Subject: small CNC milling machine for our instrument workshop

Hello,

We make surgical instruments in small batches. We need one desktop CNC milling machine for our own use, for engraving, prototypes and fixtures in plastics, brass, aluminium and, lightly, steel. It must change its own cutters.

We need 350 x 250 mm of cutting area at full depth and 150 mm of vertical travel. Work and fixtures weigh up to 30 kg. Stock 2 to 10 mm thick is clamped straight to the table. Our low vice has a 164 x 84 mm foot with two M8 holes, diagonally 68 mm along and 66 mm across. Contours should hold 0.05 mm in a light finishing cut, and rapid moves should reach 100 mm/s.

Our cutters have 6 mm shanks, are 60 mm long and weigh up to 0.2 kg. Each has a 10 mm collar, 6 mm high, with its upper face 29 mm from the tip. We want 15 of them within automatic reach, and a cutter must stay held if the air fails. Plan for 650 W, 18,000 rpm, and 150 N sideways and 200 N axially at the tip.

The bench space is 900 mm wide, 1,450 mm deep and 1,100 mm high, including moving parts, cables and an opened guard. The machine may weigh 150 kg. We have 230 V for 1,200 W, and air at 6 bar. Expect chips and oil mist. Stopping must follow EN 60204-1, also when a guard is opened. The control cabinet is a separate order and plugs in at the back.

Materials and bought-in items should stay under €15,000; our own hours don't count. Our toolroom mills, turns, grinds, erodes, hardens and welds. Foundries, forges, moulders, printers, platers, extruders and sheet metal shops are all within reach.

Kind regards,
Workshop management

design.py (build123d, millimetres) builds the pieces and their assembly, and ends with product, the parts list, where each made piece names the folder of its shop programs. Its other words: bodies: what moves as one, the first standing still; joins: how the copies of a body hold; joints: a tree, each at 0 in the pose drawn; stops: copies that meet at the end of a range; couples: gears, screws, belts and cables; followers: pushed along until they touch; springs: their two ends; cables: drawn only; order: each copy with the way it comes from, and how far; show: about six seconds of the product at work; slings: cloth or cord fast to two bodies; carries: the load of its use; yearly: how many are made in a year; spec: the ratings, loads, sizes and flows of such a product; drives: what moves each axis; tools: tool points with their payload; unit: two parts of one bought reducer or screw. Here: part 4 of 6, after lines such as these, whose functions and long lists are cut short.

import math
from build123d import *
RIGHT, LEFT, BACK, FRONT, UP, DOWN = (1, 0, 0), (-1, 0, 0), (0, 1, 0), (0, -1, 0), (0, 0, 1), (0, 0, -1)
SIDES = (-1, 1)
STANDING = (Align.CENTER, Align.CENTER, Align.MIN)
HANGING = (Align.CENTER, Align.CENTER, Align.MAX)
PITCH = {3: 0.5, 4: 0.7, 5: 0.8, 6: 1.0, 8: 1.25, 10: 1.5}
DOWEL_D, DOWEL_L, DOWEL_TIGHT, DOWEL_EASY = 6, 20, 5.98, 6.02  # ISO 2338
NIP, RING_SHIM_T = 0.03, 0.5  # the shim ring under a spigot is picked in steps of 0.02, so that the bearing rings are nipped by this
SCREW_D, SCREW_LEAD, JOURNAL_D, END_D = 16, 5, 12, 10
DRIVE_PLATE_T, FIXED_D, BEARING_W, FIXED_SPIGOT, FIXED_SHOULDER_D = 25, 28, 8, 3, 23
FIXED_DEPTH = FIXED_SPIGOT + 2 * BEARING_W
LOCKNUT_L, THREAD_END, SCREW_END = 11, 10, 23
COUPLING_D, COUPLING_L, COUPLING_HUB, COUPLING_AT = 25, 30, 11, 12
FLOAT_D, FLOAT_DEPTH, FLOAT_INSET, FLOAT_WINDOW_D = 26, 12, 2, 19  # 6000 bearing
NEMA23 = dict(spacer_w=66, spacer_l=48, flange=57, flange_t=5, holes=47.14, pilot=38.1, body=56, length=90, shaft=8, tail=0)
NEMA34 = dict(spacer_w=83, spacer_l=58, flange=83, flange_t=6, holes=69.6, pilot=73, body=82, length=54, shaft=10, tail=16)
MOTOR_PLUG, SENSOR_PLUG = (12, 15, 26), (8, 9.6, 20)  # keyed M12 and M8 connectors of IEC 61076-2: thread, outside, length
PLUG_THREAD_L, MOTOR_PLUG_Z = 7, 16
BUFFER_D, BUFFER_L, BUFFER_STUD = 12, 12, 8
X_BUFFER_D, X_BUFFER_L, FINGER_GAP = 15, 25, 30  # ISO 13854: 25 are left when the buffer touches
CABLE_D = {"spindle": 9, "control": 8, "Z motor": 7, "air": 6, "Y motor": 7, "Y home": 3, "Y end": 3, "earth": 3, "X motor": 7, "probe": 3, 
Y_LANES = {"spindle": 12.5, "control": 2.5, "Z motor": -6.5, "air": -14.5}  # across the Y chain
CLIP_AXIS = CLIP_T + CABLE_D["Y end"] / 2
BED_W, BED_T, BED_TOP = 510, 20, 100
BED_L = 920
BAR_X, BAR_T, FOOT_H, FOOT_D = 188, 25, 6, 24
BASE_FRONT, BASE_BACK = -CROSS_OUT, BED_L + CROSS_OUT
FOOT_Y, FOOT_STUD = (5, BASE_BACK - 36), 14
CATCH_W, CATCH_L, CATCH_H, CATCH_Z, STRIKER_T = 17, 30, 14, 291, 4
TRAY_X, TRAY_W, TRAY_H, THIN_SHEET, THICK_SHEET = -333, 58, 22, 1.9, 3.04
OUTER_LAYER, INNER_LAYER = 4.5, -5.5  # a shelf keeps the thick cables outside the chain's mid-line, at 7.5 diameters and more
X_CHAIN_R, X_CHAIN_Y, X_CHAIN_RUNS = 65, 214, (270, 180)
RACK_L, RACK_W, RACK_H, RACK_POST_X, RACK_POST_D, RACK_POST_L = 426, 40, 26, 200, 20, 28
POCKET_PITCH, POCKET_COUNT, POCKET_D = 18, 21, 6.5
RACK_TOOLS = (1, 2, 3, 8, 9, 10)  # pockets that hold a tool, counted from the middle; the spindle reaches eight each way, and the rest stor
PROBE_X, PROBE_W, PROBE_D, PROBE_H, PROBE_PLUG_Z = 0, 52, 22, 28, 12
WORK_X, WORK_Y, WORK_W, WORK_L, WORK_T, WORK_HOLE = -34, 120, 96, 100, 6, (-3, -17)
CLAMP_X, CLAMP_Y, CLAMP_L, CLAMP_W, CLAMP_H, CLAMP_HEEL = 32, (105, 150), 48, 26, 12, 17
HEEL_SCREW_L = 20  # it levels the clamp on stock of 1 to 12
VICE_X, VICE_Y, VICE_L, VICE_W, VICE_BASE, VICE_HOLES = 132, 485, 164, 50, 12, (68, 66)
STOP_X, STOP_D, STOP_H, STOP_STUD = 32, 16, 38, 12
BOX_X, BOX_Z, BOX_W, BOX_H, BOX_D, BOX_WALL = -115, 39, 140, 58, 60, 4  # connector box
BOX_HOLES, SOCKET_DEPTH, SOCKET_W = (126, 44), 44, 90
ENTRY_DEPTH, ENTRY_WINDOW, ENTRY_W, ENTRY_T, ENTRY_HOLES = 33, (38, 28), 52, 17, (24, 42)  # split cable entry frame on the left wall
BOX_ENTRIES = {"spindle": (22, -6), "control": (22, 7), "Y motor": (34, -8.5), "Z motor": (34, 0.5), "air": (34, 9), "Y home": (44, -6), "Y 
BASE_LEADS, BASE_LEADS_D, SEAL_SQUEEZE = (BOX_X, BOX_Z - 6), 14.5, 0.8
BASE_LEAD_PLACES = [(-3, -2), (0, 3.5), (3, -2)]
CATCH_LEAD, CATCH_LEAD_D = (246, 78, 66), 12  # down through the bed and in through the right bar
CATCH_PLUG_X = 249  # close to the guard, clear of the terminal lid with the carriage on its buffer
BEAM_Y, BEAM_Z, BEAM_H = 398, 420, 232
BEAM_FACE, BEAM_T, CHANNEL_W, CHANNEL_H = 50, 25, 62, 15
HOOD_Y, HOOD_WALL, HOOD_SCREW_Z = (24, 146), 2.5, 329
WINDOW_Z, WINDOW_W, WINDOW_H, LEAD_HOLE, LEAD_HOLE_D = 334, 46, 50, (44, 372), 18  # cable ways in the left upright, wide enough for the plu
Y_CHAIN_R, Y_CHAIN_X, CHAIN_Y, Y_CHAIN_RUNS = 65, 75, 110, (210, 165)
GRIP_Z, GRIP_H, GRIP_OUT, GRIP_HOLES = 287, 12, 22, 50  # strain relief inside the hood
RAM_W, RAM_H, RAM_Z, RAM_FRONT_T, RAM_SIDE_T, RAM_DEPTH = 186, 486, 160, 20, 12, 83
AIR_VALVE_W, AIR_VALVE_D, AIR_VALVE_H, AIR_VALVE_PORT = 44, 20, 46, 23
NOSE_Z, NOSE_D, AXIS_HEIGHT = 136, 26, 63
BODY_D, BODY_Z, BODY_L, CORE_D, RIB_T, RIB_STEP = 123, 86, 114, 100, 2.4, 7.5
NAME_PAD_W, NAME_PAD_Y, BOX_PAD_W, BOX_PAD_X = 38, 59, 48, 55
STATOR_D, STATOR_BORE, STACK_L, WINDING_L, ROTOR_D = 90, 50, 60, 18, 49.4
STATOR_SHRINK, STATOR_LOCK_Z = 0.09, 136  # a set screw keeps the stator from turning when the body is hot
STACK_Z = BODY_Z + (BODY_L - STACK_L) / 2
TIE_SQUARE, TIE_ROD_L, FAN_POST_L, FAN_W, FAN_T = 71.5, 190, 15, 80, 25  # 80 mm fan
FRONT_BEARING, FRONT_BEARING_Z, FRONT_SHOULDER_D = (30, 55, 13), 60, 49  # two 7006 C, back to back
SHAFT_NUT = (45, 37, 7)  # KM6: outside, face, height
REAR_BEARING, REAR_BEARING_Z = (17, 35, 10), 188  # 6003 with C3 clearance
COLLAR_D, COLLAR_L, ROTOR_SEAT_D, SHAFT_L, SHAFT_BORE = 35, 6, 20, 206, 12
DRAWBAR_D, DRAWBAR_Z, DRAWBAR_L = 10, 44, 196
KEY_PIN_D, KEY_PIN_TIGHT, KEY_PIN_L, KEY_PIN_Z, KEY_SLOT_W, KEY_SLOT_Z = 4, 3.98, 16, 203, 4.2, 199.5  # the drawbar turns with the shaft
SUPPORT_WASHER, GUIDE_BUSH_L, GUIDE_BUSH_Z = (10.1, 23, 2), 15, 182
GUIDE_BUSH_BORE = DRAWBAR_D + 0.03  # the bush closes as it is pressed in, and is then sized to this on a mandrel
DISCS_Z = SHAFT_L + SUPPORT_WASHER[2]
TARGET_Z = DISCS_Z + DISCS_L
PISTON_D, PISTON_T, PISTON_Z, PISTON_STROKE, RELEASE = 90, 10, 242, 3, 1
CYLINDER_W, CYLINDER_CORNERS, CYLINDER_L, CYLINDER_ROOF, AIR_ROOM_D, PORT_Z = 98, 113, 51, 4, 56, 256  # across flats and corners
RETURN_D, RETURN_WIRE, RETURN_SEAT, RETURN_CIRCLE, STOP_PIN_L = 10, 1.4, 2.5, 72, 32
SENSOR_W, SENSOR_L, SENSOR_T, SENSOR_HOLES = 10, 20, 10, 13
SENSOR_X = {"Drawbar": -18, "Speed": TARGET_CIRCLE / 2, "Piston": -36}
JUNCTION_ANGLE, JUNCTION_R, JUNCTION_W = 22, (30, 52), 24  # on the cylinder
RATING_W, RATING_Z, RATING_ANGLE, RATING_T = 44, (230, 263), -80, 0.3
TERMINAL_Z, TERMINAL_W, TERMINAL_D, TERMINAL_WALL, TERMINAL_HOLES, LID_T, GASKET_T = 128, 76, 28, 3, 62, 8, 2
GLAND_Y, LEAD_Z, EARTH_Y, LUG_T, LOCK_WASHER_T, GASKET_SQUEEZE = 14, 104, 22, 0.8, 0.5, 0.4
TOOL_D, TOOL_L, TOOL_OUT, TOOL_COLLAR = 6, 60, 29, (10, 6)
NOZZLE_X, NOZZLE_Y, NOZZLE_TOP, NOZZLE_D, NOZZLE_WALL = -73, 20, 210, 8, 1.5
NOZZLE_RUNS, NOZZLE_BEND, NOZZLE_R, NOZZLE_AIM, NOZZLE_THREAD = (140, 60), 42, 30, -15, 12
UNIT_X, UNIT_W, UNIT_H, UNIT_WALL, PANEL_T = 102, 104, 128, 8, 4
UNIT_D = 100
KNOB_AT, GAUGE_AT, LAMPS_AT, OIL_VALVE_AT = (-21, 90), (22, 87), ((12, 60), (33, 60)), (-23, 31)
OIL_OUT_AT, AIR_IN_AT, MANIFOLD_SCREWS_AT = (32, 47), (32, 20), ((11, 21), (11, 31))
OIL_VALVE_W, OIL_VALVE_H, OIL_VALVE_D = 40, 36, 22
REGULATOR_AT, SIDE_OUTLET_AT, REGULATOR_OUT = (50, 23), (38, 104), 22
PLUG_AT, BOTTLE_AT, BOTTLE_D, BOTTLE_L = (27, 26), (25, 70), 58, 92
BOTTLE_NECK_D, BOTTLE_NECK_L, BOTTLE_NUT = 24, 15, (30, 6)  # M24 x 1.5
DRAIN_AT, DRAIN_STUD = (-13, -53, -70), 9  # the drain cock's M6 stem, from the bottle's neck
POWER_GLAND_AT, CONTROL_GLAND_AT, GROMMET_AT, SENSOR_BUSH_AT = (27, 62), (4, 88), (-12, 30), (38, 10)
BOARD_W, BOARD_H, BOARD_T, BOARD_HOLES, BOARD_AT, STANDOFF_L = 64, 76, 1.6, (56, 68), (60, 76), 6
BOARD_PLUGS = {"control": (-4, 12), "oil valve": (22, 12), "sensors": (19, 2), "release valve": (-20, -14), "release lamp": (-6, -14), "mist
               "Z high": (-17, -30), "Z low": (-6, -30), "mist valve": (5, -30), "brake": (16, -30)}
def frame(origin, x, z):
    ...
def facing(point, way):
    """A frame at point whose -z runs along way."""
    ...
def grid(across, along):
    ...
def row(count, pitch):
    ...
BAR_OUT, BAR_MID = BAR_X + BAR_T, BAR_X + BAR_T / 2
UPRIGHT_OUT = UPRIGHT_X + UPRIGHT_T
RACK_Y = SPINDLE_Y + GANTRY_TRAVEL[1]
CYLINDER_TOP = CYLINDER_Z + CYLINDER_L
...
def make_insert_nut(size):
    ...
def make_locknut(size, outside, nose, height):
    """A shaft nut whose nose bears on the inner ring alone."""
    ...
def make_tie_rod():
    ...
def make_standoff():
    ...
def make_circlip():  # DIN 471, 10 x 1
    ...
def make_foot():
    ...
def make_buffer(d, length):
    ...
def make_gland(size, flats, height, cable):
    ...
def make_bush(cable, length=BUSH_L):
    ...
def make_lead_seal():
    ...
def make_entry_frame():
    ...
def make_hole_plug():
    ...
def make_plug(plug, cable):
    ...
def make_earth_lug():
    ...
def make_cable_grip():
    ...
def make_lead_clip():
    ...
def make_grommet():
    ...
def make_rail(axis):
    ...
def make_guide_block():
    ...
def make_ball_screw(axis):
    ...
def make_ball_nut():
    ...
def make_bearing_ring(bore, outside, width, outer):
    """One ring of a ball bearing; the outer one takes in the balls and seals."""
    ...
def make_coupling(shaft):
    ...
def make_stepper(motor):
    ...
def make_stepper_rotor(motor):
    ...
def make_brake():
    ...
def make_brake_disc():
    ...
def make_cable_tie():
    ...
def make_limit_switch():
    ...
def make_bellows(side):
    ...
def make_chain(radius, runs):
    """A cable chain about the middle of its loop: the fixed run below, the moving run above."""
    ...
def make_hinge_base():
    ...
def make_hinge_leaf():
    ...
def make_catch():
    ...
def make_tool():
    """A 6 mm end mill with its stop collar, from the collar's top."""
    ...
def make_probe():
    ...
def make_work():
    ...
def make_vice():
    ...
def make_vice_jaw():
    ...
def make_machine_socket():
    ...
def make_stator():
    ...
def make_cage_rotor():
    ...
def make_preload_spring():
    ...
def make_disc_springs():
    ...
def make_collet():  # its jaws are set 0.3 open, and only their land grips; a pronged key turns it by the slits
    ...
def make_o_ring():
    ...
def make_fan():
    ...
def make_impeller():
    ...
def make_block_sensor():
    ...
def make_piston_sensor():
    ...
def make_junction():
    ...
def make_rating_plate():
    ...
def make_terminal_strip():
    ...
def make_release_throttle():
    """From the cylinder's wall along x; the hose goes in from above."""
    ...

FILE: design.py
def make_mist_head():
    with BuildPart() as head:
        hex_bar(13, -10, 12)
        round_bar(NOZZLE_D, -10, 0, mode=Mode.SUBTRACT)
        for y in row(2, 6):
            round_bar(5.5, 12, 18, at=(0, y))
            round_bar(2.5, 2, 18, at=(0, y), mode=Mode.SUBTRACT)
        round_bar(9, 2, 6, mode=Mode.SUBTRACT)  # mixing room
        round_bar(3, 0, 2, mode=Mode.SUBTRACT)
    return head.part


# ================================================================ bought pieces: air and mist
def make_air_valve():
    with BuildPart() as valve:
        Box(AIR_VALVE_W, AIR_VALVE_D, AIR_VALVE_H, align=STANDING)
        clear(AIR_VALVE_AT, AIR_VALVE_SCREWS)
        drill([(-AIR_VALVE_W / 2, 0, AIR_VALVE_PORT)], RIGHT, 10, 9)  # M10 x 1, on the inlet's side
        drill([(9, -AIR_VALVE_D / 2, 36)], BACK, 5, 6)
    return valve.part


def make_valve_coil():
    with BuildPart() as coil:
        span((AIR_VALVE_W / 2, AIR_VALVE_W / 2 + 24), (-AIR_VALVE_D / 2, AIR_VALVE_D / 2), (12, AIR_VALVE_H - 2))
        fillet(coil.edges().filter_by(Axis.X), 3)
    return coil.part


def make_pressure_switch():
    with BuildPart() as switch:
        turned([(0, -8), (5, -8), (5, 0), (7, 0), (7, 60), (5, 66), (0, 66)])
    return switch.part


def make_elbow():
    """A push-in elbow with an M5 stud along -z; the hose leaves along x."""
    with BuildPart() as elbow:
        turned([(0, -4), (2.5, -4), (2.5, 0), (5.5, 0), (5.5, 11), (3, 14), (0, 14)])
        with Locations(facing((0, 0, 8), LEFT)):
            Cylinder(4.5, 11, align=STANDING)
    return elbow.part


FITTING_L = 12


def make_straight_fitting():
    with BuildPart() as fitting:
        hex_bar(8, 0, FITTING_L)
        round_bar(5, -3.5, 0)
        round_bar(2.5, -3.5, FITTING_L, mode=Mode.SUBTRACT)
    return fitting.part


def make_bulkhead(hose):
    """A push-in bulkhead fitting, M10 x 1, from a hose outside to a 4 mm hose inside."""
    with BuildPart() as fitting:
        hex_bar(12, 0, 4)
        round_bar(10, -10, 9)
        round_bar(4, -10, 9, mode=Mode.SUBTRACT)
        round_bar(hose, 0, 9, mode=Mode.SUBTRACT)
    return fitting.part


def make_gauge():
    with BuildPart() as gauge:
        turned([(0, -26), (15, -26), (15, 0), (18.5, 0), (18.5, 4), (17.5, 5), (16.5, 5), (16.5, 2), (0, 2)])
        with Locations(*[Rot(0, 0, a) * Pos(0, 14, 2) for a in row(11, 27)]):
            Box(0.6, 3, 0.6, mode=Mode.SUBTRACT)
        round_bar(4, 2, 3.5)
        with Locations(Rot(0, 0, -27) * Pos(0, 6, 2)):
            Box(1, 12, 1, align=STANDING)
    return gauge.part


def make_throttle():
    with BuildPart() as throttle:
        turned([(0, -24), (5, -24), (5, 0), (7, 0), (7, 3), (11.5, 3), (11.5, 13), (10, 14.5), (0, 14.5)])
        with Locations((0, 0, 9)):
            with PolarLocations(11.9, 18):
                Cylinder(1, 12, mode=Mode.SUBTRACT)
    return throttle.part


def make_lamp():
    with BuildPart() as lamp:
        turned([(0, -14), (3, -14), (3, 0), (3.8, 0), (3.8, 1.5), (2, 4), (0, 4.5)])
    return lamp.part


def make_oil_valve():
    with BuildPart() as valve:
        Box(OIL_VALVE_W, OIL_VALVE_H, OIL_VALVE_D, align=STANDING)
        span((-9, 11), (OIL_VALVE_H / 2, OIL_VALVE_H / 2 + 15), (1, OIL_VALVE_D - 2))  # coil
        chamfer(valve.edges().filter_by(Axis.Z), 1.5)
        tap(on_panel(OIL_VALVE_AT), OIL_VALVE_SCREWS)
    return valve.part


def make_release_valve():
    with BuildPart() as valve:
        span((3, 24), (12, 40), (-18, 0))
        span((5, 22), (40, 54), (-17, -1))
        tap(PANEL_AT, MANIFOLD_SCREWS)
    return valve.part


def make_regulator():
    with BuildPart() as body:
        Box(34, 34, 37)
        chamfer(body.edges().filter_by(Axis.Z), 4)
        with Locations(facing((0, 0, 0), RIGHT)):
            Cylinder(7, REGULATOR_OUT, align=STANDING)
            Cylinder(5, REGULATOR_OUT + UNIT_WALL, align=STANDING)
        with Locations(facing((6, 0, 6), BACK), facing((0, 0, 6), FRONT)):
            Cylinder(6, 24, align=STANDING)
        drill([(17, 0, 6)], LEFT, 8, 7)
        round_bar(24, -18.5, -10.5, mode=Mode.SUBTRACT)
        round_bar(24, 12.5, 18.5, mode=Mode.SUBTRACT)
    return body.part


def make_regulator_knob():
    with BuildPart() as knob:
        turned([(0, 13.5), (12, 13.5), (12, 18.5), (18, 18.5), (18, 30), (12.5, 30), (12.5, 65), (11, 67), (0, 67)])
        with Locations((0, 0, 52)):
            with PolarLocations(13, 12):
                Cylinder(1.5, 32, mode=Mode.SUBTRACT)
    return knob.part


def make_regulator_gauge():
    with BuildPart() as gauge:
        with Locations(facing((17, 0, 6), LEFT)):
            Cylinder(4, 10)
            with Locations((0, 0, 5)):
                Cylinder(14, 22, align=STANDING)
    return gauge.part


def make_filter_bowl():
    with BuildPart() as bowl:
        turned([(12, -12), (12, -18.5), (13, -18.5), (13, -62), (9, -72), (3, -74), (3, -80), (0, -80), (0, -71), (8, -70), (10, -61), (10, -12)])
    return bowl.part


def make_oil_bottle():
    r = BOTTLE_D / 2
    with BuildPart() as bottle:
        turned([(0, -BOTTLE_L), (r - 4, -BOTTLE_L), (r, 4 - BOTTLE_L), (r, -40), (r - 4, -31), (15, -22), (15, 0), (BOTTLE_NECK_D / 2, 0), (BOTTLE_NECK_D / 2, BOTTLE_NECK_L), (2, BOTTLE_NECK_L),
                (2, 8 - BOTTLE_L), (3, 8 - BOTTLE_L), (3, 0), (10, -2), (12, -23), (r - 5.5, -32), (r - 1.5, -41), (r - 1.5, 5 - BOTTLE_L), (r - 5, 1.5 - BOTTLE_L), (0, 1.5 - BOTTLE_L)])
        with Locations(facing(DRAIN_AT, BACK)):
            Cylinder(4, 28, align=HANGING)
            Cylinder(3, DRAIN_STUD, align=STANDING)
        with Locations(facing((0, 20, -30), (0, -1, -1))):  # filler with its cap
            Cylinder(7, 20, align=STANDING)
            with Locations((0, 0, 20)):
                Cylinder(9, 8, align=STANDING)
    return bottle.part


def make_drain_knob():
    with BuildPart() as knob:
        with Locations((0, 0, 10)):
            Sphere(12.5)
        round_bar(25, -3, 0, mode=Mode.SUBTRACT)
        round_bar(6, 0, DRAIN_STUD + 2, mode=Mode.SUBTRACT)
    return knob.part


SOCKET_FACE, PLUG_END, CONTACT_INSERT, PLUG_BORE_R = 6, 64, 1, CABLE_D["spindle"] / 2


def make_spindle_socket():
    with BuildPart() as socket:
        turned([(0, CONTACT_INSERT - SOCKET_FACE), (PLUG_BORE_R, CONTACT_INSERT - SOCKET_FACE), (PLUG_BORE_R, UNIT_WALL + 3), (8, UNIT_WALL + 3), (8, 0), (11, 0), (11, -SOCKET_FACE), (0, -SOCKET_FACE)])
    return socket.part


def make_spindle_plug():
    with BuildPart() as plug:
        turned([(0, -SOCKET_FACE), (11, -SOCKET_FACE), (11, -24), (10, -26), (9.5, -48), (6.5, -PLUG_END), (PLUG_BORE_R, -PLUG_END), (PLUG_BORE_R, -SOCKET_FACE - CONTACT_INSERT), (0, -SOCKET_FACE - CONTACT_INSERT)])
    return plug.part


# ================================================================ assembly
def screws(name):
    sets = [s for s in SCREW_SETS if s.name == name]
    screw = make_screw(sets[0].size, sets[0].length, sets[0].head)
    return copies(screw, [place for s in sets for place in s.places])


def copies(piece, places):
    return [place * piece for place in places]


def each_axis(frames, *heights):
    return [frames[a] * Pos(0, 0, z) for a in "XYZ" for z in heights or (0,)]


def all_of(places):
    return [place for group in places.values() for place in group]


FIXED_BEARINGS_AT = each_axis(DRIVE, -FIXED_DEPTH, BEARING_W - FIXED_DEPTH)
FLOATING_BEARINGS_AT = each_axis(FLOATING, -FLOAT_INSET - BEARING_W)
DOWELS_AT = [p * Pos(0, 0, -DOWEL_L / 2) for p in (*all_of(CARRIER_DOWELS), *all_of(BEAM_DOWELS), *SADDLE_DOWELS, *FEET_DOWELS)]
TIE_ROD_Z = BODY_Z - TIE_ROD_THREAD + TIE_ROD_L
NOSE_BEARINGS_AT = [SPINDLE * Pos(0, 0, FRONT_BEARING_Z + k * FRONT_BEARING[2]) for k in (1, 0)]
LEAD_SEAL_AT = frame((BASE_LEADS[0], BASE_BACK - DRIVE_PLATE_T, BASE_LEADS[1]), RIGHT, FRONT)
GLAND_AT = TERMINAL_AT * facing((GLAND_Y, TERMINAL_W / 2, TERMINAL_D / 2 + 1), FRONT)
VALVE_ELBOW_AT = AIR_VALVE_AT * frame((9, -AIR_VALVE_D / 2, 36), (-2, 0, -1), FRONT)
SIDE_ELBOW_AT = UNIT * frame((UNIT_W / 2, *SIDE_OUTLET_AT), UP, RIGHT)
PRESSURE_SWITCH_AT = AIR_VALVE_AT * facing((-AIR_VALVE_W / 2, 0, AIR_VALVE_PORT), RIGHT)
THROTTLE_AT = SPINDLE * Pos(PORT_R, 0, PORT_Z)

if __name__ == "__main__":
    assembly = Compound(children=[
        BED_AT * make_bed(),  # Bed-1
        BAR_AT[-1] * make_left_base_bar(),  # Left base bar-1
        BAR_AT[1] * make_right_base_bar(),  # Right base bar-1
        CROSS_AT[FRONT] * make_front_cross_bar(),  # Front cross bar-1
        CROSS_AT[BACK] * make_rear_cross_bar(),  # Rear cross bar-1
        FRONT_PLATE_AT * make_front_plate(),  # Front plate-1
        REAR_PLATE_AT * make_rear_plate(),  # Rear plate-1
        BEARING_BLOCK_AT * make_bearing_block(),  # Bearing block-1
        POST_AT * make_front_post(),  # Front post-1
        *copies(make_foot(), [Pos(s * BAR_MID, y, FOOT_H) for s in SIDES for y in FOOT_Y]),  # Foot
        GUARD_AT[-1] * make_left_guard(),  # Left guard-1
        GUARD_AT[1] * make_right_guard(),  # Right guard-1
        FLAP_AT * make_flap(),  # Flap-1
        *copies(make_hinge_base(), HINGE_AT),  # Hinge base
        *copies(make_hinge_leaf(), HINGE_AT),  # Hinge leaf
        CATCH_AT * make_catch(),  # Magnet catch-1
        STRIKER_AT * make_ring(3, 13, STRIKER_T),  # Catch striker-1
        TRAY_AT * make_chain_tray(),  # Chain tray-1
        X_CHAIN_AT * make_chain(X_CHAIN_R, X_CHAIN_RUNS),  # X cable chain-1
        *copies(make_insert_nut(4), CHAIN_NUTS),  # Nut M4
        RACK_AT * make_tool_rack(),  # Tool rack-1
        SHELF_AT * make_rack_shelf(),  # Rack shelf-1
        *copies(make_rack_post(), RACK_POST_AT),  # Rack post

        *copies(make_tool(), [SPINDLE, *[RACK_AT * Pos(k * POCKET_PITCH, 0, RACK_H + TOOL_COLLAR[1]) for k in RACK_TOOLS]]),  # End mill
        PROBE_AT * make_probe(),  # Tool length probe-1
        Pos(WORK_X, WORK_Y, BED_TOP) * make_work(),  # Workpiece-1
        *copies(make_clamp(), CLAMP_AT),  # Clamp
        *copies(make_set_screw(8, HEEL_SCREW_L), [at * Pos(CLAMP_HEEL, 0, HEEL_SCREW_L - WORK_T) for at in CLAMP_AT]),  # Heel screw
        VICE_AT * make_vice(),  # Vice-1
        VICE_AT * make_vice_jaw(),  # Vice jaw-1
        Pos(STOP_X, VICE_Y, BED_TOP) * make_work_stop(),  # Work stop-1
        BOX_AT * make_connector_box(),  # Connector box-1
        BOX_AT * Pos(0, 0, BOX_D) * make_machine_socket(),  # Machine socket-1
        ENTRY_AT * make_entry_frame(),  # Cable entry frame-1
        LEAD_SEAL_AT * make_lead_seal(),  # Lead seal-1

        *copies(make_rail("X"), RAILS["X"]),  # X rail
        *copies(make_rail("Y"), RAILS["Y"]),  # Y rail
        *copies(make_rail("Z"), RAILS["Z"]),  # Z rail
        *copies(make_guide_block(), all_of(BLOCKS)),  # Guide block
        DRIVE["X"] * make_ball_screw("X"),  # X ball screw-1
        DRIVE["Y"] * make_ball_screw("Y"),  # Y ball screw-1
        DRIVE["Z"] * make_ball_screw("Z"),  # Z ball screw-1
        *copies(make_ball_nut(), each_axis(BALL_NUT)),  # Ball nut
        *copies(make_nut_housing(), each_axis(NUT)),  # Nut housing
        *copies(make_bearing_ring(JOURNAL_D, FIXED_D, BEARING_W, False), FIXED_BEARINGS_AT),  # Fixed bearing inner
        *copies(make_bearing_ring(JOURNAL_D, FIXED_D, BEARING_W, True), FIXED_BEARINGS_AT),  # Fixed bearing outer
        *copies(make_bearing_ring(END_D, FLOAT_D, BEARING_W, False), FLOATING_BEARINGS_AT),  # Floating bearing inner
        *copies(make_bearing_ring(END_D, FLOAT_D, BEARING_W, True), FLOATING_BEARINGS_AT),  # Floating bearing outer
        *copies(make_circlip(), each_axis(FLOATING, -FLOAT_INSET - BEARING_W - 1)),  # Circlip
        *copies(make_ring(FIXED_SHOULDER_D, FIXED_D - 0.1, RING_SHIM_T), each_axis(DRIVE, -FIXED_SPIGOT)),  # Fixed bearing shim
        *copies(make_locknut(JOURNAL_D, 21, 17, LOCKNUT_L), each_axis(DRIVE, -FIXED_SPIGOT)),  # Screw locknut
        *copies(make_coupling(NEMA23["shaft"]), each_axis(DRIVE, COUPLING_AT)[:2]),  # Coupling
        DRIVE["Z"] * Pos(0, 0, COUPLING_AT) * make_coupling(NEMA34["shaft"]),  # Z coupling-1
        *copies(make_motor_spacer(), each_axis(DRIVE)[:2]),  # Motor spacer
        DRIVE["Z"] * make_z_motor_spacer(),  # Z motor spacer-1
        *copies(make_stepper(NEMA23), each_axis(MOTOR_AT)[:2]),  # Stepper stator
        *copies(make_stepper_rotor(NEMA23), each_axis(MOTOR_AT)[:2]),  # Stepper rotor
        MOTOR_AT["Z"] * make_stepper(NEMA34),  # Z stepper stator-1
        MOTOR_AT["Z"] * make_stepper_rotor(NEMA34),  # Z stepper rotor-1
        BRAKE_AT * make_brake(),  # Z brake-1
        BRAKE_AT * make_brake_disc(),  # Z brake disc-1
        MOTOR_AT["Z"] * Pos(0, 0, 30) * make_cable_tie(),  # Cable tie-1
        *copies(make_limit_switch(), all_of(SWITCHES)),  # Limit switch
        *copies(make_plug(MOTOR_PLUG, CABLE_D["X motor"]), MOTOR_PLUGS.values()),  # Motor plug
        *copies(make_plug(SENSOR_PLUG, CABLE_D["probe"]), SENSOR_PLUGS.values()),  # Sensor plug
        *copies(make_hole_plug(), all_of(ACCESS)),  # Hole plug
        *copies(make_lead_clip(), all_of(CLIPS)),  # Lead clip
        *copies(make_buffer(X_BUFFER_D, X_BUFFER_L), X_BUFFERS),  # X buffer
        *copies(make_buffer(BUFFER_D, BUFFER_L), all_of(BUFFERS)),  # Buffer
        *copies(make_dowel(DOWEL_D, DOWEL_L), DOWELS_AT),  # Dowel

        *copies(make_block_carrier(), CARRIER_AT.values()),  # Block carrier
        *copies(make_upright_shim(), SHIM_AT.values()),  # Upright shim
        TIE_AT * make_tie_plate(),  # Tie plate-1
        UPRIGHT_AT[-1] * make_left_upright(),  # Left upright-1
        UPRIGHT_AT[1] * make_right_upright(),  # Right upright-1
        BEAM_AT * make_beam(),  # Beam-1
        STIFFENER_AT * make_stiffener(),  # Stiffener-1
        *copies(make_beam_bar(), BEAM_BAR_AT),  # Beam bar
        COVER_AT * make_beam_cover(),  # Beam cover-1
        *copies(make_cover_strip(), STRIP_AT),  # Cover strip
        *copies(make_bellows(-1), BELLOWS_AT[-1]),  # Left bellows
        *copies(make_bellows(1), BELLOWS_AT[1]),  # Right bellows
        HOOD_AT * make_cable_hood(),  # Cable hood-1
        GRIP_AT * make_cable_grip(),  # Cable grip-1
        X_BRACKET_AT * make_x_chain_bracket(),  # X chain bracket-1
        Y_CHAIN_AT * make_chain(Y_CHAIN_R, Y_CHAIN_RUNS),  # Y cable chain-1
        Y_BRACKET_AT * make_y_chain_bracket(),  # Y chain bracket-1

        SADDLE_AT * make_saddle(),  # Saddle-1
        CARRIAGE_PLATE_AT * make_carriage_plate(),  # Carriage plate-1
        *copies(make_riser(), RISER_AT),  # Riser
        RAM * make_ram_front(),  # Ram front-1
        RAM_SIDE_AT[-1] * make_left_ram_side(),  # Left ram side-1
        RAM_SIDE_AT[1] * make_right_ram_side(),  # Right ram side-1
        RAM_BOTTOM_AT * make_ram_bottom(),  # Ram bottom-1
        RAM_TOP_AT * make_ram_top(),  # Ram top-1
        MOUNT_AT * make_spindle_plate(),  # Spindle plate-1
        HOLDER_AT * make_nozzle_holder(),  # Nozzle holder-1
        NOZZLE_AT * make_nozzle_tube(),  # Nozzle tube-1
        *copies(make_set_screw(4, 6), [HOLDER_AT * facing((0, -NOZZLE_D / 2 - 6, 0), BACK), SPINDLE * facing(((STATOR_D + STATOR_SHRINK) / 2 + 6, 0, STATOR_LOCK_Z), LEFT)]),  # Set screw
        SPINDLE * Pos(NOZZLE_X, NOZZLE_Y, NOZZLE_TOP) * make_mist_head(),  # Mist head-1

        BODY_AT * make_spindle_body(),  # Spindle body-1
        SPINDLE * Pos(0, 0, STACK_Z) * make_stator(),  # Spindle stator-1
        SPINDLE * Pos(0, 0, STACK_Z) * make_cage_rotor(),  # Spindle rotor-1
        SPINDLE * make_spindle_shaft(),  # Spindle shaft-1
        FRONT_SHIELD_AT * make_front_shield(),  # Front shield-1
        FRONT_SHIELD_AT * make_bearing_cap(),  # Bearing cap-1
        REAR_SHIELD_AT * make_rear_shield(),  # Rear shield-1
        *copies(make_bearing_ring(*FRONT_BEARING, False), NOSE_BEARINGS_AT),  # Nose bearing inner
        *copies(make_bearing_ring(*FRONT_BEARING, True), NOSE_BEARINGS_AT),  # Nose bearing outer
        SPINDLE * Pos(0, 0, FRONT_BEARING_Z - RING_SHIM_T) * make_ring(CAP_ROOM_D, FRONT_BEARING[1] - 0.1, RING_SHIM_T),  # Nose bearing shim-1
        SPINDLE * Pos(0, 0, REAR_BEARING_Z) * make_bearing_ring(*REAR_BEARING, False),  # Tail bearing inner-1
        SPINDLE * Pos(0, 0, REAR_BEARING_Z) * make_bearing_ring(*REAR_BEARING, True),  # Tail bearing outer-1
        SPINDLE * Pos(0, 0, FRONT_BEARING_Z) * Rot(180, 0, 0) * make_locknut(FRONT_BEARING[0], *SHAFT_NUT),  # Shaft locknut-1
        SPINDLE * Pos(0, 0, REAR_BEARING_Z + REAR_BEARING[2]) * make_preload_spring(),  # Preload spring-1
        *copies(make_tie_rod(), [SPINDLE * Pos(*p, TIE_ROD_Z) for p in grid(TIE_SQUARE, TIE_SQUARE)]),  # Tie rod
        *copies(make_hex_nut(4, 7, FAN_POST_L), [SPINDLE * Pos(*p, CYLINDER_TOP) for p in grid(TIE_SQUARE, TIE_SQUARE)]),  # Fan post
        SPINDLE * make_collet(),  # Collet-1
        SPINDLE * Pos(0, 0, DRAWBAR_Z) * make_drawbar(),  # Drawbar-1
        SPINDLE * facing((-KEY_PIN_L / 2, 0, KEY_PIN_Z), LEFT) * make_dowel(KEY_PIN_D, KEY_PIN_L),  # Drawbar pin-1
        SPINDLE * Pos(0, 0, GUIDE_BUSH_Z) * make_ring(GUIDE_BUSH_BORE, SHAFT_BORE + 0.04, GUIDE_BUSH_L),  # Drawbar bush-1
        SPINDLE * Pos(0, 0, DISCS_Z) * make_disc_springs(),  # Disc spring stack-1
        SPINDLE * Pos(0, 0, SHAFT_L) * make_ring(*SUPPORT_WASHER),  # Support washer-1
        SPINDLE * Pos(0, 0, TARGET_Z) * make_drawbar_nut(),  # Drawbar nut-1
        CYLINDER_AT * make_release_cylinder(),  # Release cylinder-1
        SPINDLE * Pos(0, 0, PISTON_Z) * make_release_piston(),  # Release piston-1
        SPINDLE * Pos(0, 0, PISTON_Z + PISTON_T / 2) * make_o_ring(),  # Piston O-ring-1
        *copies(make_return_spring(), [SPINDLE * Pos(*p, RETURN_Z) for p in RETURN_PLACES]),  # Return spring
        *copies(make_dowel(DOWEL_D, STOP_PIN_L), [SPINDLE * Pos(*p, STOP_PIN_Z) for p in RETURN_PLACES]),  # Stop pin
        SENSOR_AT["Drawbar"] * make_block_sensor(),  # Drawbar sensor-1
        SENSOR_AT["Speed"] * make_block_sensor(),  # Speed sensor-1
        SENSOR_AT["Piston"] * make_piston_sensor(),  # Piston sensor-1
        JUNCTION_AT * make_junction(),  # Sensor junction-1
        BAFFLE_AT * make_fan_baffle(),  # Fan baffle-1
        FAN_AT * make_fan(),  # Fan-1
        FAN_AT * make_impeller(),  # Fan impeller-1
        COWL_AT * make_cowl(),  # Cowl-1
        SPINDLE * Rot(0, 0, RATING_ANGLE) * make_rating_plate(),  # Rating plate-1
        THROTTLE_AT * make_release_throttle(),  # Release throttle-1
        TERMINAL_AT * make_terminal_box(),  # Terminal box-1
        TERMINAL_AT * Pos(0, 0, TERMINAL_WALL) * make_terminal_strip(),  # Terminal strip-1
        *copies(make_ring(4.3, 8, LOCK_WASHER_T), LUGS.values()),  # Toothed washer
        *copies(make_earth_lug(), [at * Pos(0, 0, LOCK_WASHER_T) for at in LUGS.values()]),  # Earth lug
        *copies(make_ring(4.3, 9, LOCK_WASHER_T), [at * Pos(0, 0, LOCK_WASHER_T + LUG_T) for at in LUGS.values()]),  # Spring washer
        TERMINAL_AT * Pos(0, 0, TERMINAL_D) * make_terminal_gasket(),  # Terminal gasket-1
        LID_AT * make_terminal_lid(),  # Terminal lid-1
        *copies(make_gland(16, 19, 25, 9), [GLAND_AT, on_back_panel(POWER_GLAND_AT)]),  # Gland M16

        UNIT * make_unit_floor(),  # Unit floor-1
        UNIT_ROOF_AT * make_unit_roof(),  # Unit roof-1
        UNIT_SIDE_AT[-1] * make_left_unit_side(),  # Left unit side-1
        UNIT_SIDE_AT[1] * make_right_unit_side(),  # Right unit side-1
        PANEL_AT * make_front_panel(),  # Front panel-1
        BACK_PANEL_AT * make_back_panel(),  # Back panel-1
        BOARD_PLACE * make_head_board(),  # Head board-1
        *copies(make_standoff(), [BOARD_WALL * Pos(*p) for p in grid(*BOARD_HOLES)]),  # Standoff
        on_back_panel(CONTROL_GLAND_AT) * make_gland(16, 19, 25, CABLE_D["control"]),  # Control gland-1
        X_MOTOR_GLAND * make_gland(12, 15, 22, CABLE_D["X motor"]),  # Gland M12-1
        on_back_panel(GROMMET_AT) * make_grommet(),  # Grommet-1
        on_panel(GAUGE_AT) * make_gauge(),  # Pressure gauge-1
        on_panel(KNOB_AT) * make_throttle(),  # Oil throttle-1
        *copies(make_lamp(), map(on_panel, LAMPS_AT)),  # Signal lamp
        on_panel(OIL_OUT_AT) * make_bulkhead(4),  # Oil bulkhead-1
        on_panel(AIR_IN_AT) * make_bulkhead(6),  # Air bulkhead-1
        on_panel(OIL_VALVE_AT) * make_oil_valve(),  # Oil valve-1
        PANEL_AT * make_release_valve(),  # Release valve-1
        REGULATOR_PLACE * make_regulator(),  # Regulator-1
        REGULATOR_PLACE * make_regulator_knob(),  # Regulator knob-1
        REGULATOR_PLACE * make_regulator_gauge(),  # Regulator gauge-1
        REGULATOR_PLACE * make_filter_bowl(),  # Filter bowl-1
        UNIT * Pos(*BOTTLE_AT) * make_oil_bottle(),  # Oil bottle-1
        UNIT * Pos(*BOTTLE_AT) * facing(DRAIN_AT, BACK) * make_drain_knob(),  # Drain knob-1
        UNIT * Pos(*BOTTLE_AT, UNIT_WALL) * make_hex_nut(BOTTLE_NECK_D, *BOTTLE_NUT),  # Bottle nut-1
        UNIT * Pos(*PLUG_AT) * make_spindle_socket(),  # Spindle socket-1
        UNIT * Pos(*PLUG_AT) * make_spindle_plug(),  # Spindle plug-1
        AIR_VALVE_AT * make_air_valve(),  # Mist valve-1
        AIR_VALVE_AT * make_valve_coil(),  # Mist valve coil-1
        PRESSURE_SWITCH_AT * make_pressure_switch(),  # Pressure switch-1
        VALVE_ELBOW_AT * make_elbow(),  # Mist elbow-1
        SIDE_ELBOW_AT * make_elbow(),  # Release elbow-1
        UNIT * facing((UNIT_W / 2 - UNIT_WALL, *SIDE_OUTLET_AT), RIGHT) * make_straight_fitting(),  # Straight fitting-1
        PROBE_BUSH[1] * make_bush(PROBE_BUSH[0]),  # Cable bush 3-1
        SENSOR_BUSH[1] * make_bush(SENSOR_BUSH[0], UNIT_WALL + 2),  # Cable bush 5-1
        WINDING_BUSH[1] * make_bush(WINDING_BUSH[0], WINDING_BUSH_L),  # Winding bush-1

        *screws("Screw M3x12"),  # Screw M3x12
        *screws("Screw M4x10"),  # Screw M4x10
        *screws("Screw M4x12"),  # Screw M4x12
        *screws("Screw M4x16"),  # Screw M4x16
        *screws("Screw M4x20"),  # Screw M4x20
        *screws("Screw M4x25"),  # Screw M4x25
        *screws("Screw M4x50"),  # Screw M4x50
        *screws("Screw M5x14"),  # Screw M5x14
        *screws("Screw M5x16"),  # Screw M5x16
        *screws("Screw M5x20"),  # Screw M5x20
        *screws("Screw M5x25"),  # Screw M5x25
        *screws("Screw M5x30"),  # Screw M5x30
        *screws("Screw M5x55"),  # Screw M5x55
        *screws("Screw M6x16"),  # Screw M6x16
        *screws("Screw M6x20"),  # Screw M6x20
        *screws("Screw M6x25"),  # Screw M6x25
        *screws("Screw M6x30"),  # Screw M6x30
        *screws("Screw M8x20"),  # Screw M8x20
        *screws("Screw M8x25"),  # Screw M8x25
        *screws("Screw M8x30"),  # Screw M8x30
        *screws("Screw M8x70"),  # Screw M8x70
        *screws("Button screw M3x6"),  # Button screw M3x6
        *screws("Button screw M3x8"),  # Button screw M3x8
        *screws("Button screw M3x10"),  # Button screw M3x10
        *screws("Button screw M3x12"),  # Button screw M3x12
        *screws("Button screw M4x8"),  # Button screw M4x8
        *screws("Button screw M4x10"),  # Button screw M4x10
        *screws("Button screw M4x12"),  # Button screw M4x12
        *screws("Button screw M4x35"),  # Button screw M4x35
        *screws("Button screw M5x10"),  # Button screw M5x10
        *screws("Button screw M5x12"),  # Button screw M5x12
        *screws("Button screw M5x16"),  # Button screw M5x16
    ])


# ================================================================ cables and hoses
def waypoint(link, place, point, way):
    turn = Location((0, 0, 0), place.orientation)
    return [link, [round(v, 2) for v in (place * Pos(*point)).position], [round(v, 3) for v in (turn * Pos(Vector(way).normalized())).position]]


def laid(link, place, radius, *corners):
    """Straight runs from corner to corner, joined by bends of one radius."""
    corners = [Vector(c) for c in corners]
    points = [(corners[0], corners[1] - corners[0])]
    for a, b, c in zip(corners, corners[1:], corners[2:]):
        before, after = (b - a).normalized(), (c - b).normalized()
        cut = radius * math.tan(math.radians(before.get_angle(after)) / 2)
        points += [(b - before * cut, before), (b + after * cut, after)]
    points.append((corners[-1], corners[-1] - corners[-2]))
    return [waypoint(link, place, p, way) for p, way in points]


def draped(link, place, start, end, *points):
    """A free curve through points that leaves along start and arrives along end."""
    points = [Vector(p) for p in points]
    ways = [start, *[(c - b).normalized() + (b - a).normalized() for a, b, c in zip(points, points[1:], points[2:])], end]
    return [waypoint(link, place, p, way) for p, way in zip(points, ways)]


def through_chain(fixed, moving, place, radius, runs, lane, out=0):
    r = radius + out
    return [waypoint(fixed, place, (runs[0], lane, -r), LEFT), waypoint(fixed, place, (0, lane, -r), LEFT), waypoint(fixed, place, (-r, lane, 0), UP),
            waypoint(moving, place, (0, lane, r), RIGHT), waypoint(moving, place, (runs[1], lane, r), RIGHT)]


X_LANES = {"spindle": 13, "control": 3.1, "Z motor": -5.8, "Y motor": -14.2, "air": 6, "earth": -6, "Y end": -11, "Y home": -16}
X_LAYERS = {name: OUTER_LAYER if CABLE_D[name] > 6 else INNER_LAYER for name in X_LANES}
CHAIN_END_Y = X_CHAIN_Y + X_CHAIN_RUNS[1] - BEAM_Y
LOWER_RUN_Z = X_CHAIN_AT.position.Z - X_CHAIN_R
UPPER_RUN_Z = X_CHAIN_AT.position.Z + X_CHAIN_R
LOOP_OUT = 125
SOCKET_Y = BASE_BACK + BOX_D - SOCKET_DEPTH


def bend_radius(name):
    return 3.4 * CABLE_D[name]


def tail(place, plug=SENSOR_PLUG):
    """Where a lead leaves its plug."""
    return (place * Pos(0, 0, plug[2])).position


def pins(place):
    """Where its cores end, on the socket's pins."""
    return (place * Pos(0, 0, PLUG_THREAD_L)).position


def to_gantry(name):
    """From the machine socket along the tray and through the X chain."""
    (depth, height), out = BOX_ENTRIES[name], X_LAYERS[name]
    x, y, z = TRAY_X - X_LANES[name], BASE_BACK + depth, BOX_Z + height
    tray = laid("base", BASE, bend_radius(name), (BOX_X - SOCKET_W / 2, y, z), (BOX_X - BOX_W / 2 - ENTRY_T - 15, y, z), (x, y + 12, LOWER_RUN_Z - out), (x, BED_L - 20, LOWER_RUN_Z - out))
    return tray + through_chain("base", "gantry", X_CHAIN_AT, X_CHAIN_R, X_CHAIN_RUNS, X_LANES[name], out)


def to_carriage(name):
    """On up the left upright, through the stiffener and the Y chain, and up into the free loop."""
    x, y, z, r = TRAY_X - X_LANES[name], CHAIN_Y - Y_LANES[name], UPPER_RUN_Z + X_LAYERS[name], bend_radius(name)
    low, high = (Y_CHAIN_AT.position.Z + s * (Y_CHAIN_R + OUTER_LAYER) for s in SIDES)
    rise = laid("gantry", GANTRY, r, (x, CHAIN_END_Y, z), (x, CHAIN_END_Y + 12, z), (-UPRIGHT_OUT - GRIP_OUT, y, z), (-UPRIGHT_OUT - GRIP_OUT, y, WINDOW_Z),
                (-225, y, WINDOW_Z), (-160, y, low), (-140, y, low))
    loop = laid("carriage", GANTRY, r, (Y_CHAIN_X - Y_CHAIN_RUNS[1], y, high), (-125, y, high), (-125, y, high + 40))
    return to_gantry(name) + rise[1:] + through_chain("gantry", "carriage", Y_CHAIN_AT, Y_CHAIN_R, Y_CHAIN_RUNS, Y_LANES[name], OUTER_LAYER) + loop[1:-1]

def to_ram(name, run):
    """On through the free loop behind the ram, which is long enough for all of Z's travel."""
    y, (x, _, z) = BEAM_Y + CHAIN_Y - Y_LANES[name], run[0][1]
    far = (min(x, 30) - 130) / 2
    loop = [waypoint("carriage", BASE, (-122, y + LOOP_OUT / 2, z - 100), (0.1, 1, 0.9)), waypoint("ram", BASE, (far, y + LOOP_OUT, z - 35), (x - far, 0, 120)),
            waypoint("ram", BASE, ((2 * x + far) / 3, y + LOOP_OUT / 5, z), (x - far, -240, 0))]
    return to_carriage(name) + loop + run


def y_switch_lead(name):
    x, low = TRAY_X - X_LANES[name], UPPER_RUN_Z + X_LAYERS[name]
    end, y, z = tail(GANTRY.inverse() * SENSOR_PLUGS[name])
    past = [(-280, y, z + 10), *[(along, BEAM_FACE - CLIP_AXIS, BEAM_CLIP_Z) for along in (-245, end - 40)], (end - 12, y, z)] if end > 0 else [(-290, y, z)]
    way = laid("gantry", GANTRY, 10, (x, CHAIN_END_Y, low), (x, CHAIN_END_Y + 10, low), (x, y, low), (x, y, past[0][2] - 4 * (end > 0)), *past, (end, y, z))
    return to_gantry(name) + way[1:]


def to_box(k, *corners):
    """A lead under the bed, on through the rear plate to the machine socket."""
    x, z = (a + b for a, b in zip(BASE_LEADS, BASE_LEAD_PLACES[k]))
    return lead("base", BASE, *corners, (x, BED_L - 35, z), (x, SOCKET_Y, z))


def sensor_lead(name, side, end):
    """From a sensor on the rear shield, out through the cylinder's wall and up its flat."""
    x, lane, out = SENSOR_X[name], 1.5 * side, PORT_R + 8
    return cable(2.5, "black rubber", laid("ram", SPINDLE, 8, (x, SENSOR_L / 2, SENSOR_LEAD_Z), (x, SENSOR_L / 2 + 5, SENSOR_LEAD_Z), (lane, 32, SENSOR_LEAD_Z), (lane, out, SENSOR_LEAD_Z),
                                           (lane, out, end.Z), (lane, end.Y, end.Z), end))


def cable(d, finish, *runs):
    return {"d": d, "finish": finish, "through": [p for run in runs for p in run]}


def lead(link, place, *corners):
    return cable(3, "black rubber", laid(link, place, 10, *corners))


def earth(*runs):
    return cable(CABLE_D["earth"], "green and yellow plastic", *runs)


def hose(*corners):
    return cable(4, "white plastic", laid("ram", UNIT, 13, *corners))


PLUG_X = UNIT_WALL - UNIT_W / 2 + STANDOFF_L + BOARD_T + 6  # the plugs on the head board
PLUGS = {name: Vector(PLUG_X, BOARD_AT[0] + x, BOARD_AT[1] + y) for name, (x, y) in BOARD_PLUGS.items()}
Z_MOTOR_TAIL, BRAKE_TAIL = tail(UNIT.inverse() * MOTOR_PLUGS["Z"], MOTOR_PLUG), tail(UNIT.inverse() * SENSOR_PLUGS["brake"])
Y_MOTOR_TAIL, X_MOTOR_TAIL = tail(GANTRY.inverse() * MOTOR_PLUGS["Y"], MOTOR_PLUG), tail(MOTOR_PLUGS["X"], MOTOR_PLUG)
X_HOME_TAIL, X_END_TAIL, PROBE_TAIL, CATCH_TAIL = (tail(SENSOR_PLUGS[name]) for name in ("X home", "X end", "probe", "catch"))
Z_TOP_TAIL, Z_BOTTOM_TAIL = (tail(RAM.inverse() * SENSOR_PLUGS[name]) for name in ("Z end", "Z home"))
Y_MOTOR_LANE, Y_MOTOR_LOW = TRAY_X - X_LANES["Y motor"], UPPER_RUN_Z + X_LAYERS["Y motor"]
BAR_LEAD_X, REAR_LEAD_Y, RAM_LEAD_X = BAR_X - CLIP_AXIS, BASE_BACK - DRIVE_PLATE_T - CLIP_AXIS, RAM_W / 2 - RAM_SIDE_T - CLIP_AXIS  # through the clips
BARREL = (0, -9, LOCK_WASHER_T + 1.5)
GANTRY_LUG = (GANTRY.inverse() * LUGS["gantry"] * Pos(*BARREL)).position
JUNCTION_SIDE = [(SPINDLE.inverse() * JUNCTION_AT * Pos(JUNCTION_R[0], y, SENSOR_T - 2)).position for y in row(4, 5)]
GLAND_TOP = (GLAND_AT * Pos(0, 0, 25)).position
MIST_TOP = NOZZLE_AT.position + Vector(0, 0, 18)
NOZZLE_TIP = (NOZZLE_AT * Pos(NOZZLE_R, 0, -NOZZLE_RUNS[0]) * Rot(0, -NOZZLE_BEND, 0) * Pos(-NOZZLE_R, 0, 2 - NOZZLE_RUNS[1])).position
THROTTLE_TOP = THROTTLE_AT.position + Vector(BODY_D / 2 - PORT_R + 10, 0, 12)

# Supplies, all from the cabinet through the keyed machine socket. The cabinet holds the fuses and a safety relay. The stop button and an
# open flap stop in category 1 (EN 60204-1): the 40 V and both poles of the brake's 24 V are cut at once, the inverter brakes the spindle
# into its resistor within 0.8 s, and then its torque is cut too, until the relay is reset.
# Tool release is let through only with the speed sensor at rest and the pressure switch closed. The spindle starts only with the piston
# sensor made and the drawbar sensor at "clamped"; the ram leaves the rack only when that reads "released", "clamped" or "no tool" as it should.
#   40 V DC, 3 x 4.5 A: three chopper drivers, one shielded 4 x 0.75 mm2 chain cable to each stepper's plug.
#   3 x 104 V, 6 A at 75 Hz, rising with the root of the frequency to 3 x 210 V at 300 Hz and on to 316 Hz against slip, from a 2200 VA inverter: shielded chain cable for
#     7.5 diameters' radius, 4 x 1 mm2 with earth and 2 x 0.34 mm2 for the winding's thermal protector; it plugs in under the top unit.
#   24 V DC, 2 A: control cable, 12 x 0.34 mm2, to the head board, which fuses it and feeds release, mist and oil valve (0.1 A each), the
#     lamps, and by a sheathed 5 x 0.25 mm2 cable the spindle's fan (0.15 A) and its three sensors. It returns these sensors, both Z switches
#     and the pressure switch to the motion board. The brake (0.2 A) has two cores of its own.
#     X and Y switches, flap switch and tool length probe have plugged leads of their own to the socket's 24 V inputs.
#   Earth: base, gantry, top unit and spindle each have a lug, so that no earth passes through a guide.
#   Air, 6 bar: 6 mm hose to the filter regulator, then to the manifold that feeds release valve, gauge and mist valve.
#   Oil: the mist head draws it from the bottle through oil throttle and oil valve, which opens with the mist valve.
# The harness is made and tested on the bench: the chains open, and entry frame, lead seal and cable grip are split.
CABLES = [
    cable(9, "light grey rubber", to_ram("spindle", laid("ram", UNIT, 31, (POWER_GLAND_AT[0], UNIT_D + 32, POWER_GLAND_AT[1]), (*PLUG_AT, POWER_GLAND_AT[1]), (*PLUG_AT, CONTACT_INSERT - SOCKET_FACE)))),
    cable(8, "grey rubber", to_ram("control", laid("ram", UNIT, 27, (CONTROL_GLAND_AT[0], UNIT_D + 32, CONTROL_GLAND_AT[1]), (CONTROL_GLAND_AT[0], PLUGS["control"].Y, CONTROL_GLAND_AT[1]), PLUGS["control"]))),
    cable(7, "black rubber", to_ram("Z motor", laid("ram", UNIT, 24, Z_MOTOR_TAIL + (0, 5, 0), pins(UNIT.inverse() * MOTOR_PLUGS["Z"])))),
    cable(6, "blue plastic", to_ram("air", laid("ram", REGULATOR_PLACE, 20, (0, 70, 6), (0, 24, 6)))),
    cable(7, "black rubber", to_gantry("Y motor"), laid("gantry", GANTRY, 24, (Y_MOTOR_LANE, CHAIN_END_Y, Y_MOTOR_LOW), (Y_MOTOR_LANE, 14, Y_MOTOR_LOW),
          (-345, HOOD_Y[1] + 8, Y_MOTOR_LOW), (Y_MOTOR_TAIL.X, HOOD_Y[1] + 8, BEAM_Z), pins(GANTRY.inverse() * MOTOR_PLUGS["Y"]))[1:]),
    cable(3, "blue rubber", y_switch_lead("Y home")),
    cable(3, "blue rubber", y_switch_lead("Y end")),
    cable(7, "black rubber", laid("base", BASE, 24, X_MOTOR_GLAND.position - (0, 0, 13), (X_MOTOR_GLAND.position.X, X_MOTOR_GLAND.position.Y, X_MOTOR_TAIL.Z + 26), X_MOTOR_TAIL + (0, 0, 26), pins(MOTOR_PLUGS["X"]))),
    to_box(0, X_HOME_TAIL, X_HOME_TAIL + (0, 15, 0), (-BAR_LEAD_X, X_HOME_TAIL.Y + 50, BASE_CLIP_Z), (-BAR_LEAD_X, BED_L - 70, BASE_CLIP_Z)),
    to_box(1, X_END_TAIL, X_END_TAIL - (0, 14, 0), X_END_TAIL + (35, -14, 10), (X_END_TAIL.X + 35, BED_L - 70, X_END_TAIL.Z + 10)),
    to_box(2, CATCH_TAIL, (CATCH_PLUG_X, CATCH_LEAD[1], CATCH_Z), CATCH_LEAD, (BAR_X - 12, *CATCH_LEAD[1:]), (BAR_LEAD_X, CATCH_LEAD[1] + 80, BASE_CLIP_Z),
           (BAR_LEAD_X, REAR_LEAD_Y, BASE_CLIP_Z), (-65, REAR_LEAD_Y, BASE_CLIP_Z)),
    lead("base", BASE, PROBE_TAIL, PROBE_TAIL + (0, 35, 0), (PROBE_X, RACK_Y + 70, BED_TOP + 2), (PROBE_MOUTH.position.X, PROBE_MOUTH.position.Y, BED_TOP + 2), PROBE_MOUTH.position - (0, 0, 13)),
    # On the ram
    cable(9, "light grey rubber", [waypoint("ram", UNIT, (*PLUG_AT, -SOCKET_FACE - CONTACT_INSERT), DOWN)],
          draped("ram", BASE, DOWN, DOWN, (UNIT * Pos(*PLUG_AT, -PLUG_END)).position, (52, 305, 515), (16, 258, 410), GLAND_TOP),
          [waypoint("ram", TERMINAL_AT, (GLAND_Y, TERMINAL_W / 2 - 6, TERMINAL_D / 2 + 1), FRONT), waypoint("ram", TERMINAL_AT, (GLAND_Y - 3, 5, TERMINAL_D / 2 - 2), FRONT)]),
    *[cable(2, f"{colour} plastic", laid("ram", TERMINAL_AT, 7, (x, -7, 10), (x, LEAD_Z - TERMINAL_Z, 10), (x, LEAD_Z - TERMINAL_Z, (STATOR_D - 7) / 2 - BOX_PAD_X)))
      for x, colour in zip(row(3, 2.6), ("brown", "black", "grey"))],
    *[cable(1.2, "white plastic", laid("ram", TERMINAL_AT, 7, (x, -7, 7), (x, LEAD_Z - TERMINAL_Z + 2.4, 7), (x, LEAD_Z - TERMINAL_Z + 2.4, (STATOR_D - 7) / 2 - BOX_PAD_X))) for x in row(2, 2.6)],  # thermal protector
    cable(5, "grey rubber", laid("ram", UNIT, 17, PLUGS["sensors"], (-6, PLUGS["sensors"].Y, PLUGS["sensors"].Z), (SENSOR_BUSH_AT[0], 34, 44), (*SENSOR_BUSH_AT, 30), (*SENSOR_BUSH_AT, -10))[:-1],
          draped("ram", BASE, DOWN, -Plane(SENSOR_PLUGS["junction"]).z_dir, (UNIT * Pos(*SENSOR_BUSH_AT, -10)).position, (62, 300, 580), (52, 296, 515), (24, 260, 428), tail(SENSOR_PLUGS["junction"]))),
    sensor_lead("Drawbar", -1, JUNCTION_SIDE[2]),
    sensor_lead("Speed", 1, JUNCTION_SIDE[3]),
    cable(2.5, "black rubber", laid("ram", SPINDLE, 8, (SENSOR_X["Piston"] + 6, 0, JUNCTION_SIDE[0].Z), (-10, 0, JUNCTION_SIDE[0].Z), (0, -8, JUNCTION_SIDE[0].Z), JUNCTION_SIDE[0])),
    cable(2.5, "black rubber", laid("ram", SPINDLE, 8, (0, 0, FAN_AT.position.Z - NOSE_Z), (0, 0, JUNCTION_SIDE[1].Z), JUNCTION_SIDE[1])),  # fan
    lead("ram", RAM, Z_TOP_TAIL, (Z_TOP_TAIL.X, Z_TOP_TAIL.Y, RAM_H + 20), PLUGS["Z high"] + (UNIT_X, 0, RAM_H)),
    lead("ram", RAM, Z_BOTTOM_TAIL, Z_BOTTOM_TAIL + (0, 0, 10), (RAM_LEAD_X, RAM_CLIP_Y, Z_BOTTOM_TAIL.Z + 40), (RAM_LEAD_X, RAM_CLIP_Y, Z_TOP_TAIL.Z - 20), Z_TOP_TAIL + (0, 8, -4),
         (Z_TOP_TAIL.X, Z_TOP_TAIL.Y + 8, RAM_H + 20), PLUGS["Z low"] + (UNIT_X, 0, RAM_H)),
    lead("ram", UNIT, PLUGS["brake"], (-9, 76, 46), (-9, 92, 33), (-9, 148, 33), BRAKE_TAIL + (0, 20, 0), BRAKE_TAIL),
    lead("ram", UNIT, PLUGS["mist valve"], (-15, 65, 46), (-15, 88, 33), (-15, 120, 33), (-58, 120, 33), (-58, 2 + AIR_VALVE_D, 33)),
    lead("ram", UNIT, PLUGS["pressure switch"], (-15, 78, 62), (-15, 78, 27), (-15, 130, 27), (-UNIT_X - 76, 130, AIR_VALVE_PORT), (-UNIT_X - 76, 19, AIR_VALVE_PORT)),
    lead("ram", UNIT, (OIL_VALVE_PORTS[2][0], -PANEL_T - 1, OIL_VALVE_PORTS[2][1]), (OIL_VALVE_PORTS[2][0], 26, OIL_VALVE_PORTS[2][1]), PLUGS["oil valve"] + (18, 0, -6), PLUGS["oil valve"]),
    lead("ram", UNIT, (8, 17, 47), (8, 42, 47), (-12, 42, 62), PLUGS["release valve"]),
    *[cable(1.5, f"{colour} plastic", laid("ram", UNIT * Pos(pole, pole, 0), 7, (x, 10, z), (x, 30 + k * 4, z), plug + (24, 0, 0), plug))
      for k, ((x, z), plug) in enumerate(zip(LAMPS_AT, (PLUGS["release lamp"], PLUGS["mist lamp"]))) for pole, colour in zip(row(2, 2), ("red", "black"))],
    # Earth
    earth(laid("base", LUGS["base"], 9, (0, -19, BOX_D - SOCKET_DEPTH - BOX_WALL), (0, -19, BARREL[2]), BARREL)),
    earth(to_gantry("earth"), laid("gantry", GANTRY, 10, (TRAY_X - X_LANES["earth"], CHAIN_END_Y, UPPER_RUN_Z + X_LAYERS["earth"]), GANTRY_LUG - (16, 0, 61), GANTRY_LUG - (0, 0, 18), GANTRY_LUG)[1:]),
    earth(draped("ram", UNIT, UP, LEFT, (PLUG_AT[0] + 6, PLUG_AT[1], UNIT_WALL + 3), (PLUG_AT[0] + 8, PLUG_AT[1] + 9, UNIT_WALL + 15), (PLUG_AT[0] + 2, PLUG_AT[1] + 16, UNIT_WALL + 6), (UNIT.inverse() * LUGS["unit"] * Pos(*BARREL)).position)),
    earth(laid("ram", TERMINAL_AT, 9, (0, 7, TERMINAL_WALL + BARREL[2]), (0, EARTH_Y + BARREL[1], TERMINAL_WALL + BARREL[2]))),
    # Air and oil
    cable(6, "white plastic", laid("ram", UNIT, 20, (UNIT_W / 2 + REGULATOR_OUT + 6, REGULATOR_AT[0] - 24, REGULATOR_AT[1] + 6), (UNIT_W / 2 + REGULATOR_OUT + 6, -36, REGULATOR_AT[1] + 6), (AIR_IN_AT[0], -36, AIR_IN_AT[1]), (AIR_IN_AT[0], -PANEL_T - 9, AIR_IN_AT[1]))),
    hose((AIR_IN_AT[0], 6, AIR_IN_AT[1]), (AIR_IN_AT[0], 12, AIR_IN_AT[1]), (40, 50, 20), (10, 50, 18), (10, 18, 18)),
    hose((17, 18, 34), (17, SIDE_OUTLET_AT[0], 34), (17, *SIDE_OUTLET_AT), (UNIT_W / 2 - UNIT_WALL - FITTING_L, *SIDE_OUTLET_AT)),
    hose((7, 18, 28), (7, 48, 28), (GAUGE_AT[0] - 10, 48, GAUGE_AT[1]), (GAUGE_AT[0] - 10, 22, GAUGE_AT[1])),
    hose((3, 10, 24), (-12, 10, 24), (-9, 56, 27), (-9, 140, 27), (3 - UNIT_X, 140, 137), (3 - UNIT_X, 12, 137), (3 - UNIT_X, 12, AIR_VALVE_H)),
    hose((*BOTTLE_AT, BOTTLE_NECK_L), (*BOTTLE_AT, 34), (-4, 50, 70), (KNOB_AT[0], 44, KNOB_AT[1]), (KNOB_AT[0], 20, KNOB_AT[1])),
    hose((KNOB_AT[0], 14, KNOB_AT[1] - 5), (OIL_VALVE_PORTS[0][0], 16, 62), (OIL_VALVE_PORTS[0][0], 16, OIL_VALVE_PORTS[0][1]), (OIL_VALVE_PORTS[0][0], -PANEL_T, OIL_VALVE_PORTS[0][1])),
    hose((OIL_VALVE_PORTS[1][0], -PANEL_T, OIL_VALVE_PORTS[1][1]), (OIL_VALVE_PORTS[1][0], 24, OIL_VALVE_PORTS[1][1]), (OIL_OUT_AT[0], 24, OIL_OUT_AT[1] + 4), (OIL_OUT_AT[0], 6, OIL_OUT_AT[1])),
    cable(6, "light grey plastic", draped("ram", BASE, UP, DOWN, (SIDE_ELBOW_AT * Pos(11, 0, 8)).position, (72, 322, 800), (32, 300, 815), (-18, 281, 780), (-44, 274, 700), (-45, 278, 600), (-17, 255, 480), THROTTLE_TOP)),
    cable(4, "white plastic", draped("ram", BASE, FRONT, DOWN, (on_panel(OIL_OUT_AT) * Pos(0, 0, 9)).position, (36, 258, 690), (-45, 258, 698), (-92, 265, 690), (-128, 280, 645), (-155, 288, 580), (-157, 284, 460), MIST_TOP + Vector(0, -3, 0))),
    cable(4, "light grey plastic", draped("ram", BASE, (-2, 0, -1), DOWN, (VALVE_ELBOW_AT * Pos(11, 0, 8)).position, (-104, 288, 657), (-144, 287, 636), (-163, 287, 580), (-163, 286, 460), MIST_TOP + Vector(0, 3, 0))),
]


# ================================================================ pieces
def made(name, material="aluminium 6061-T6", finish="aluminium", **more):
    return {name: {"folder": name.lower().replace(" ", "_"), "material": material, "finish": finish, **more}}


def bought(name, what, material=None, finish=None, grams=None, *threads, **more):
    given = {"material": material, "finish": finish, "grams": grams, "threads": list(threads), **more}
    return {name: {"bought": what, **{k: v for k, v in given.items() if v}}}


def thread(male, d, start, end, pitch=None):
    start, end = ([0, 0, p] if isinstance(p, (int, float)) else list(p) for p in (start, end))
    return {"male": male, "d": d, "pitch": pitch or PITCH[d], "from": start, "to": end}


def inside(d, points, way, depth):
    return [thread(False, d, p, tuple(Vector(p) + Vector(way) * depth)) for p in points]
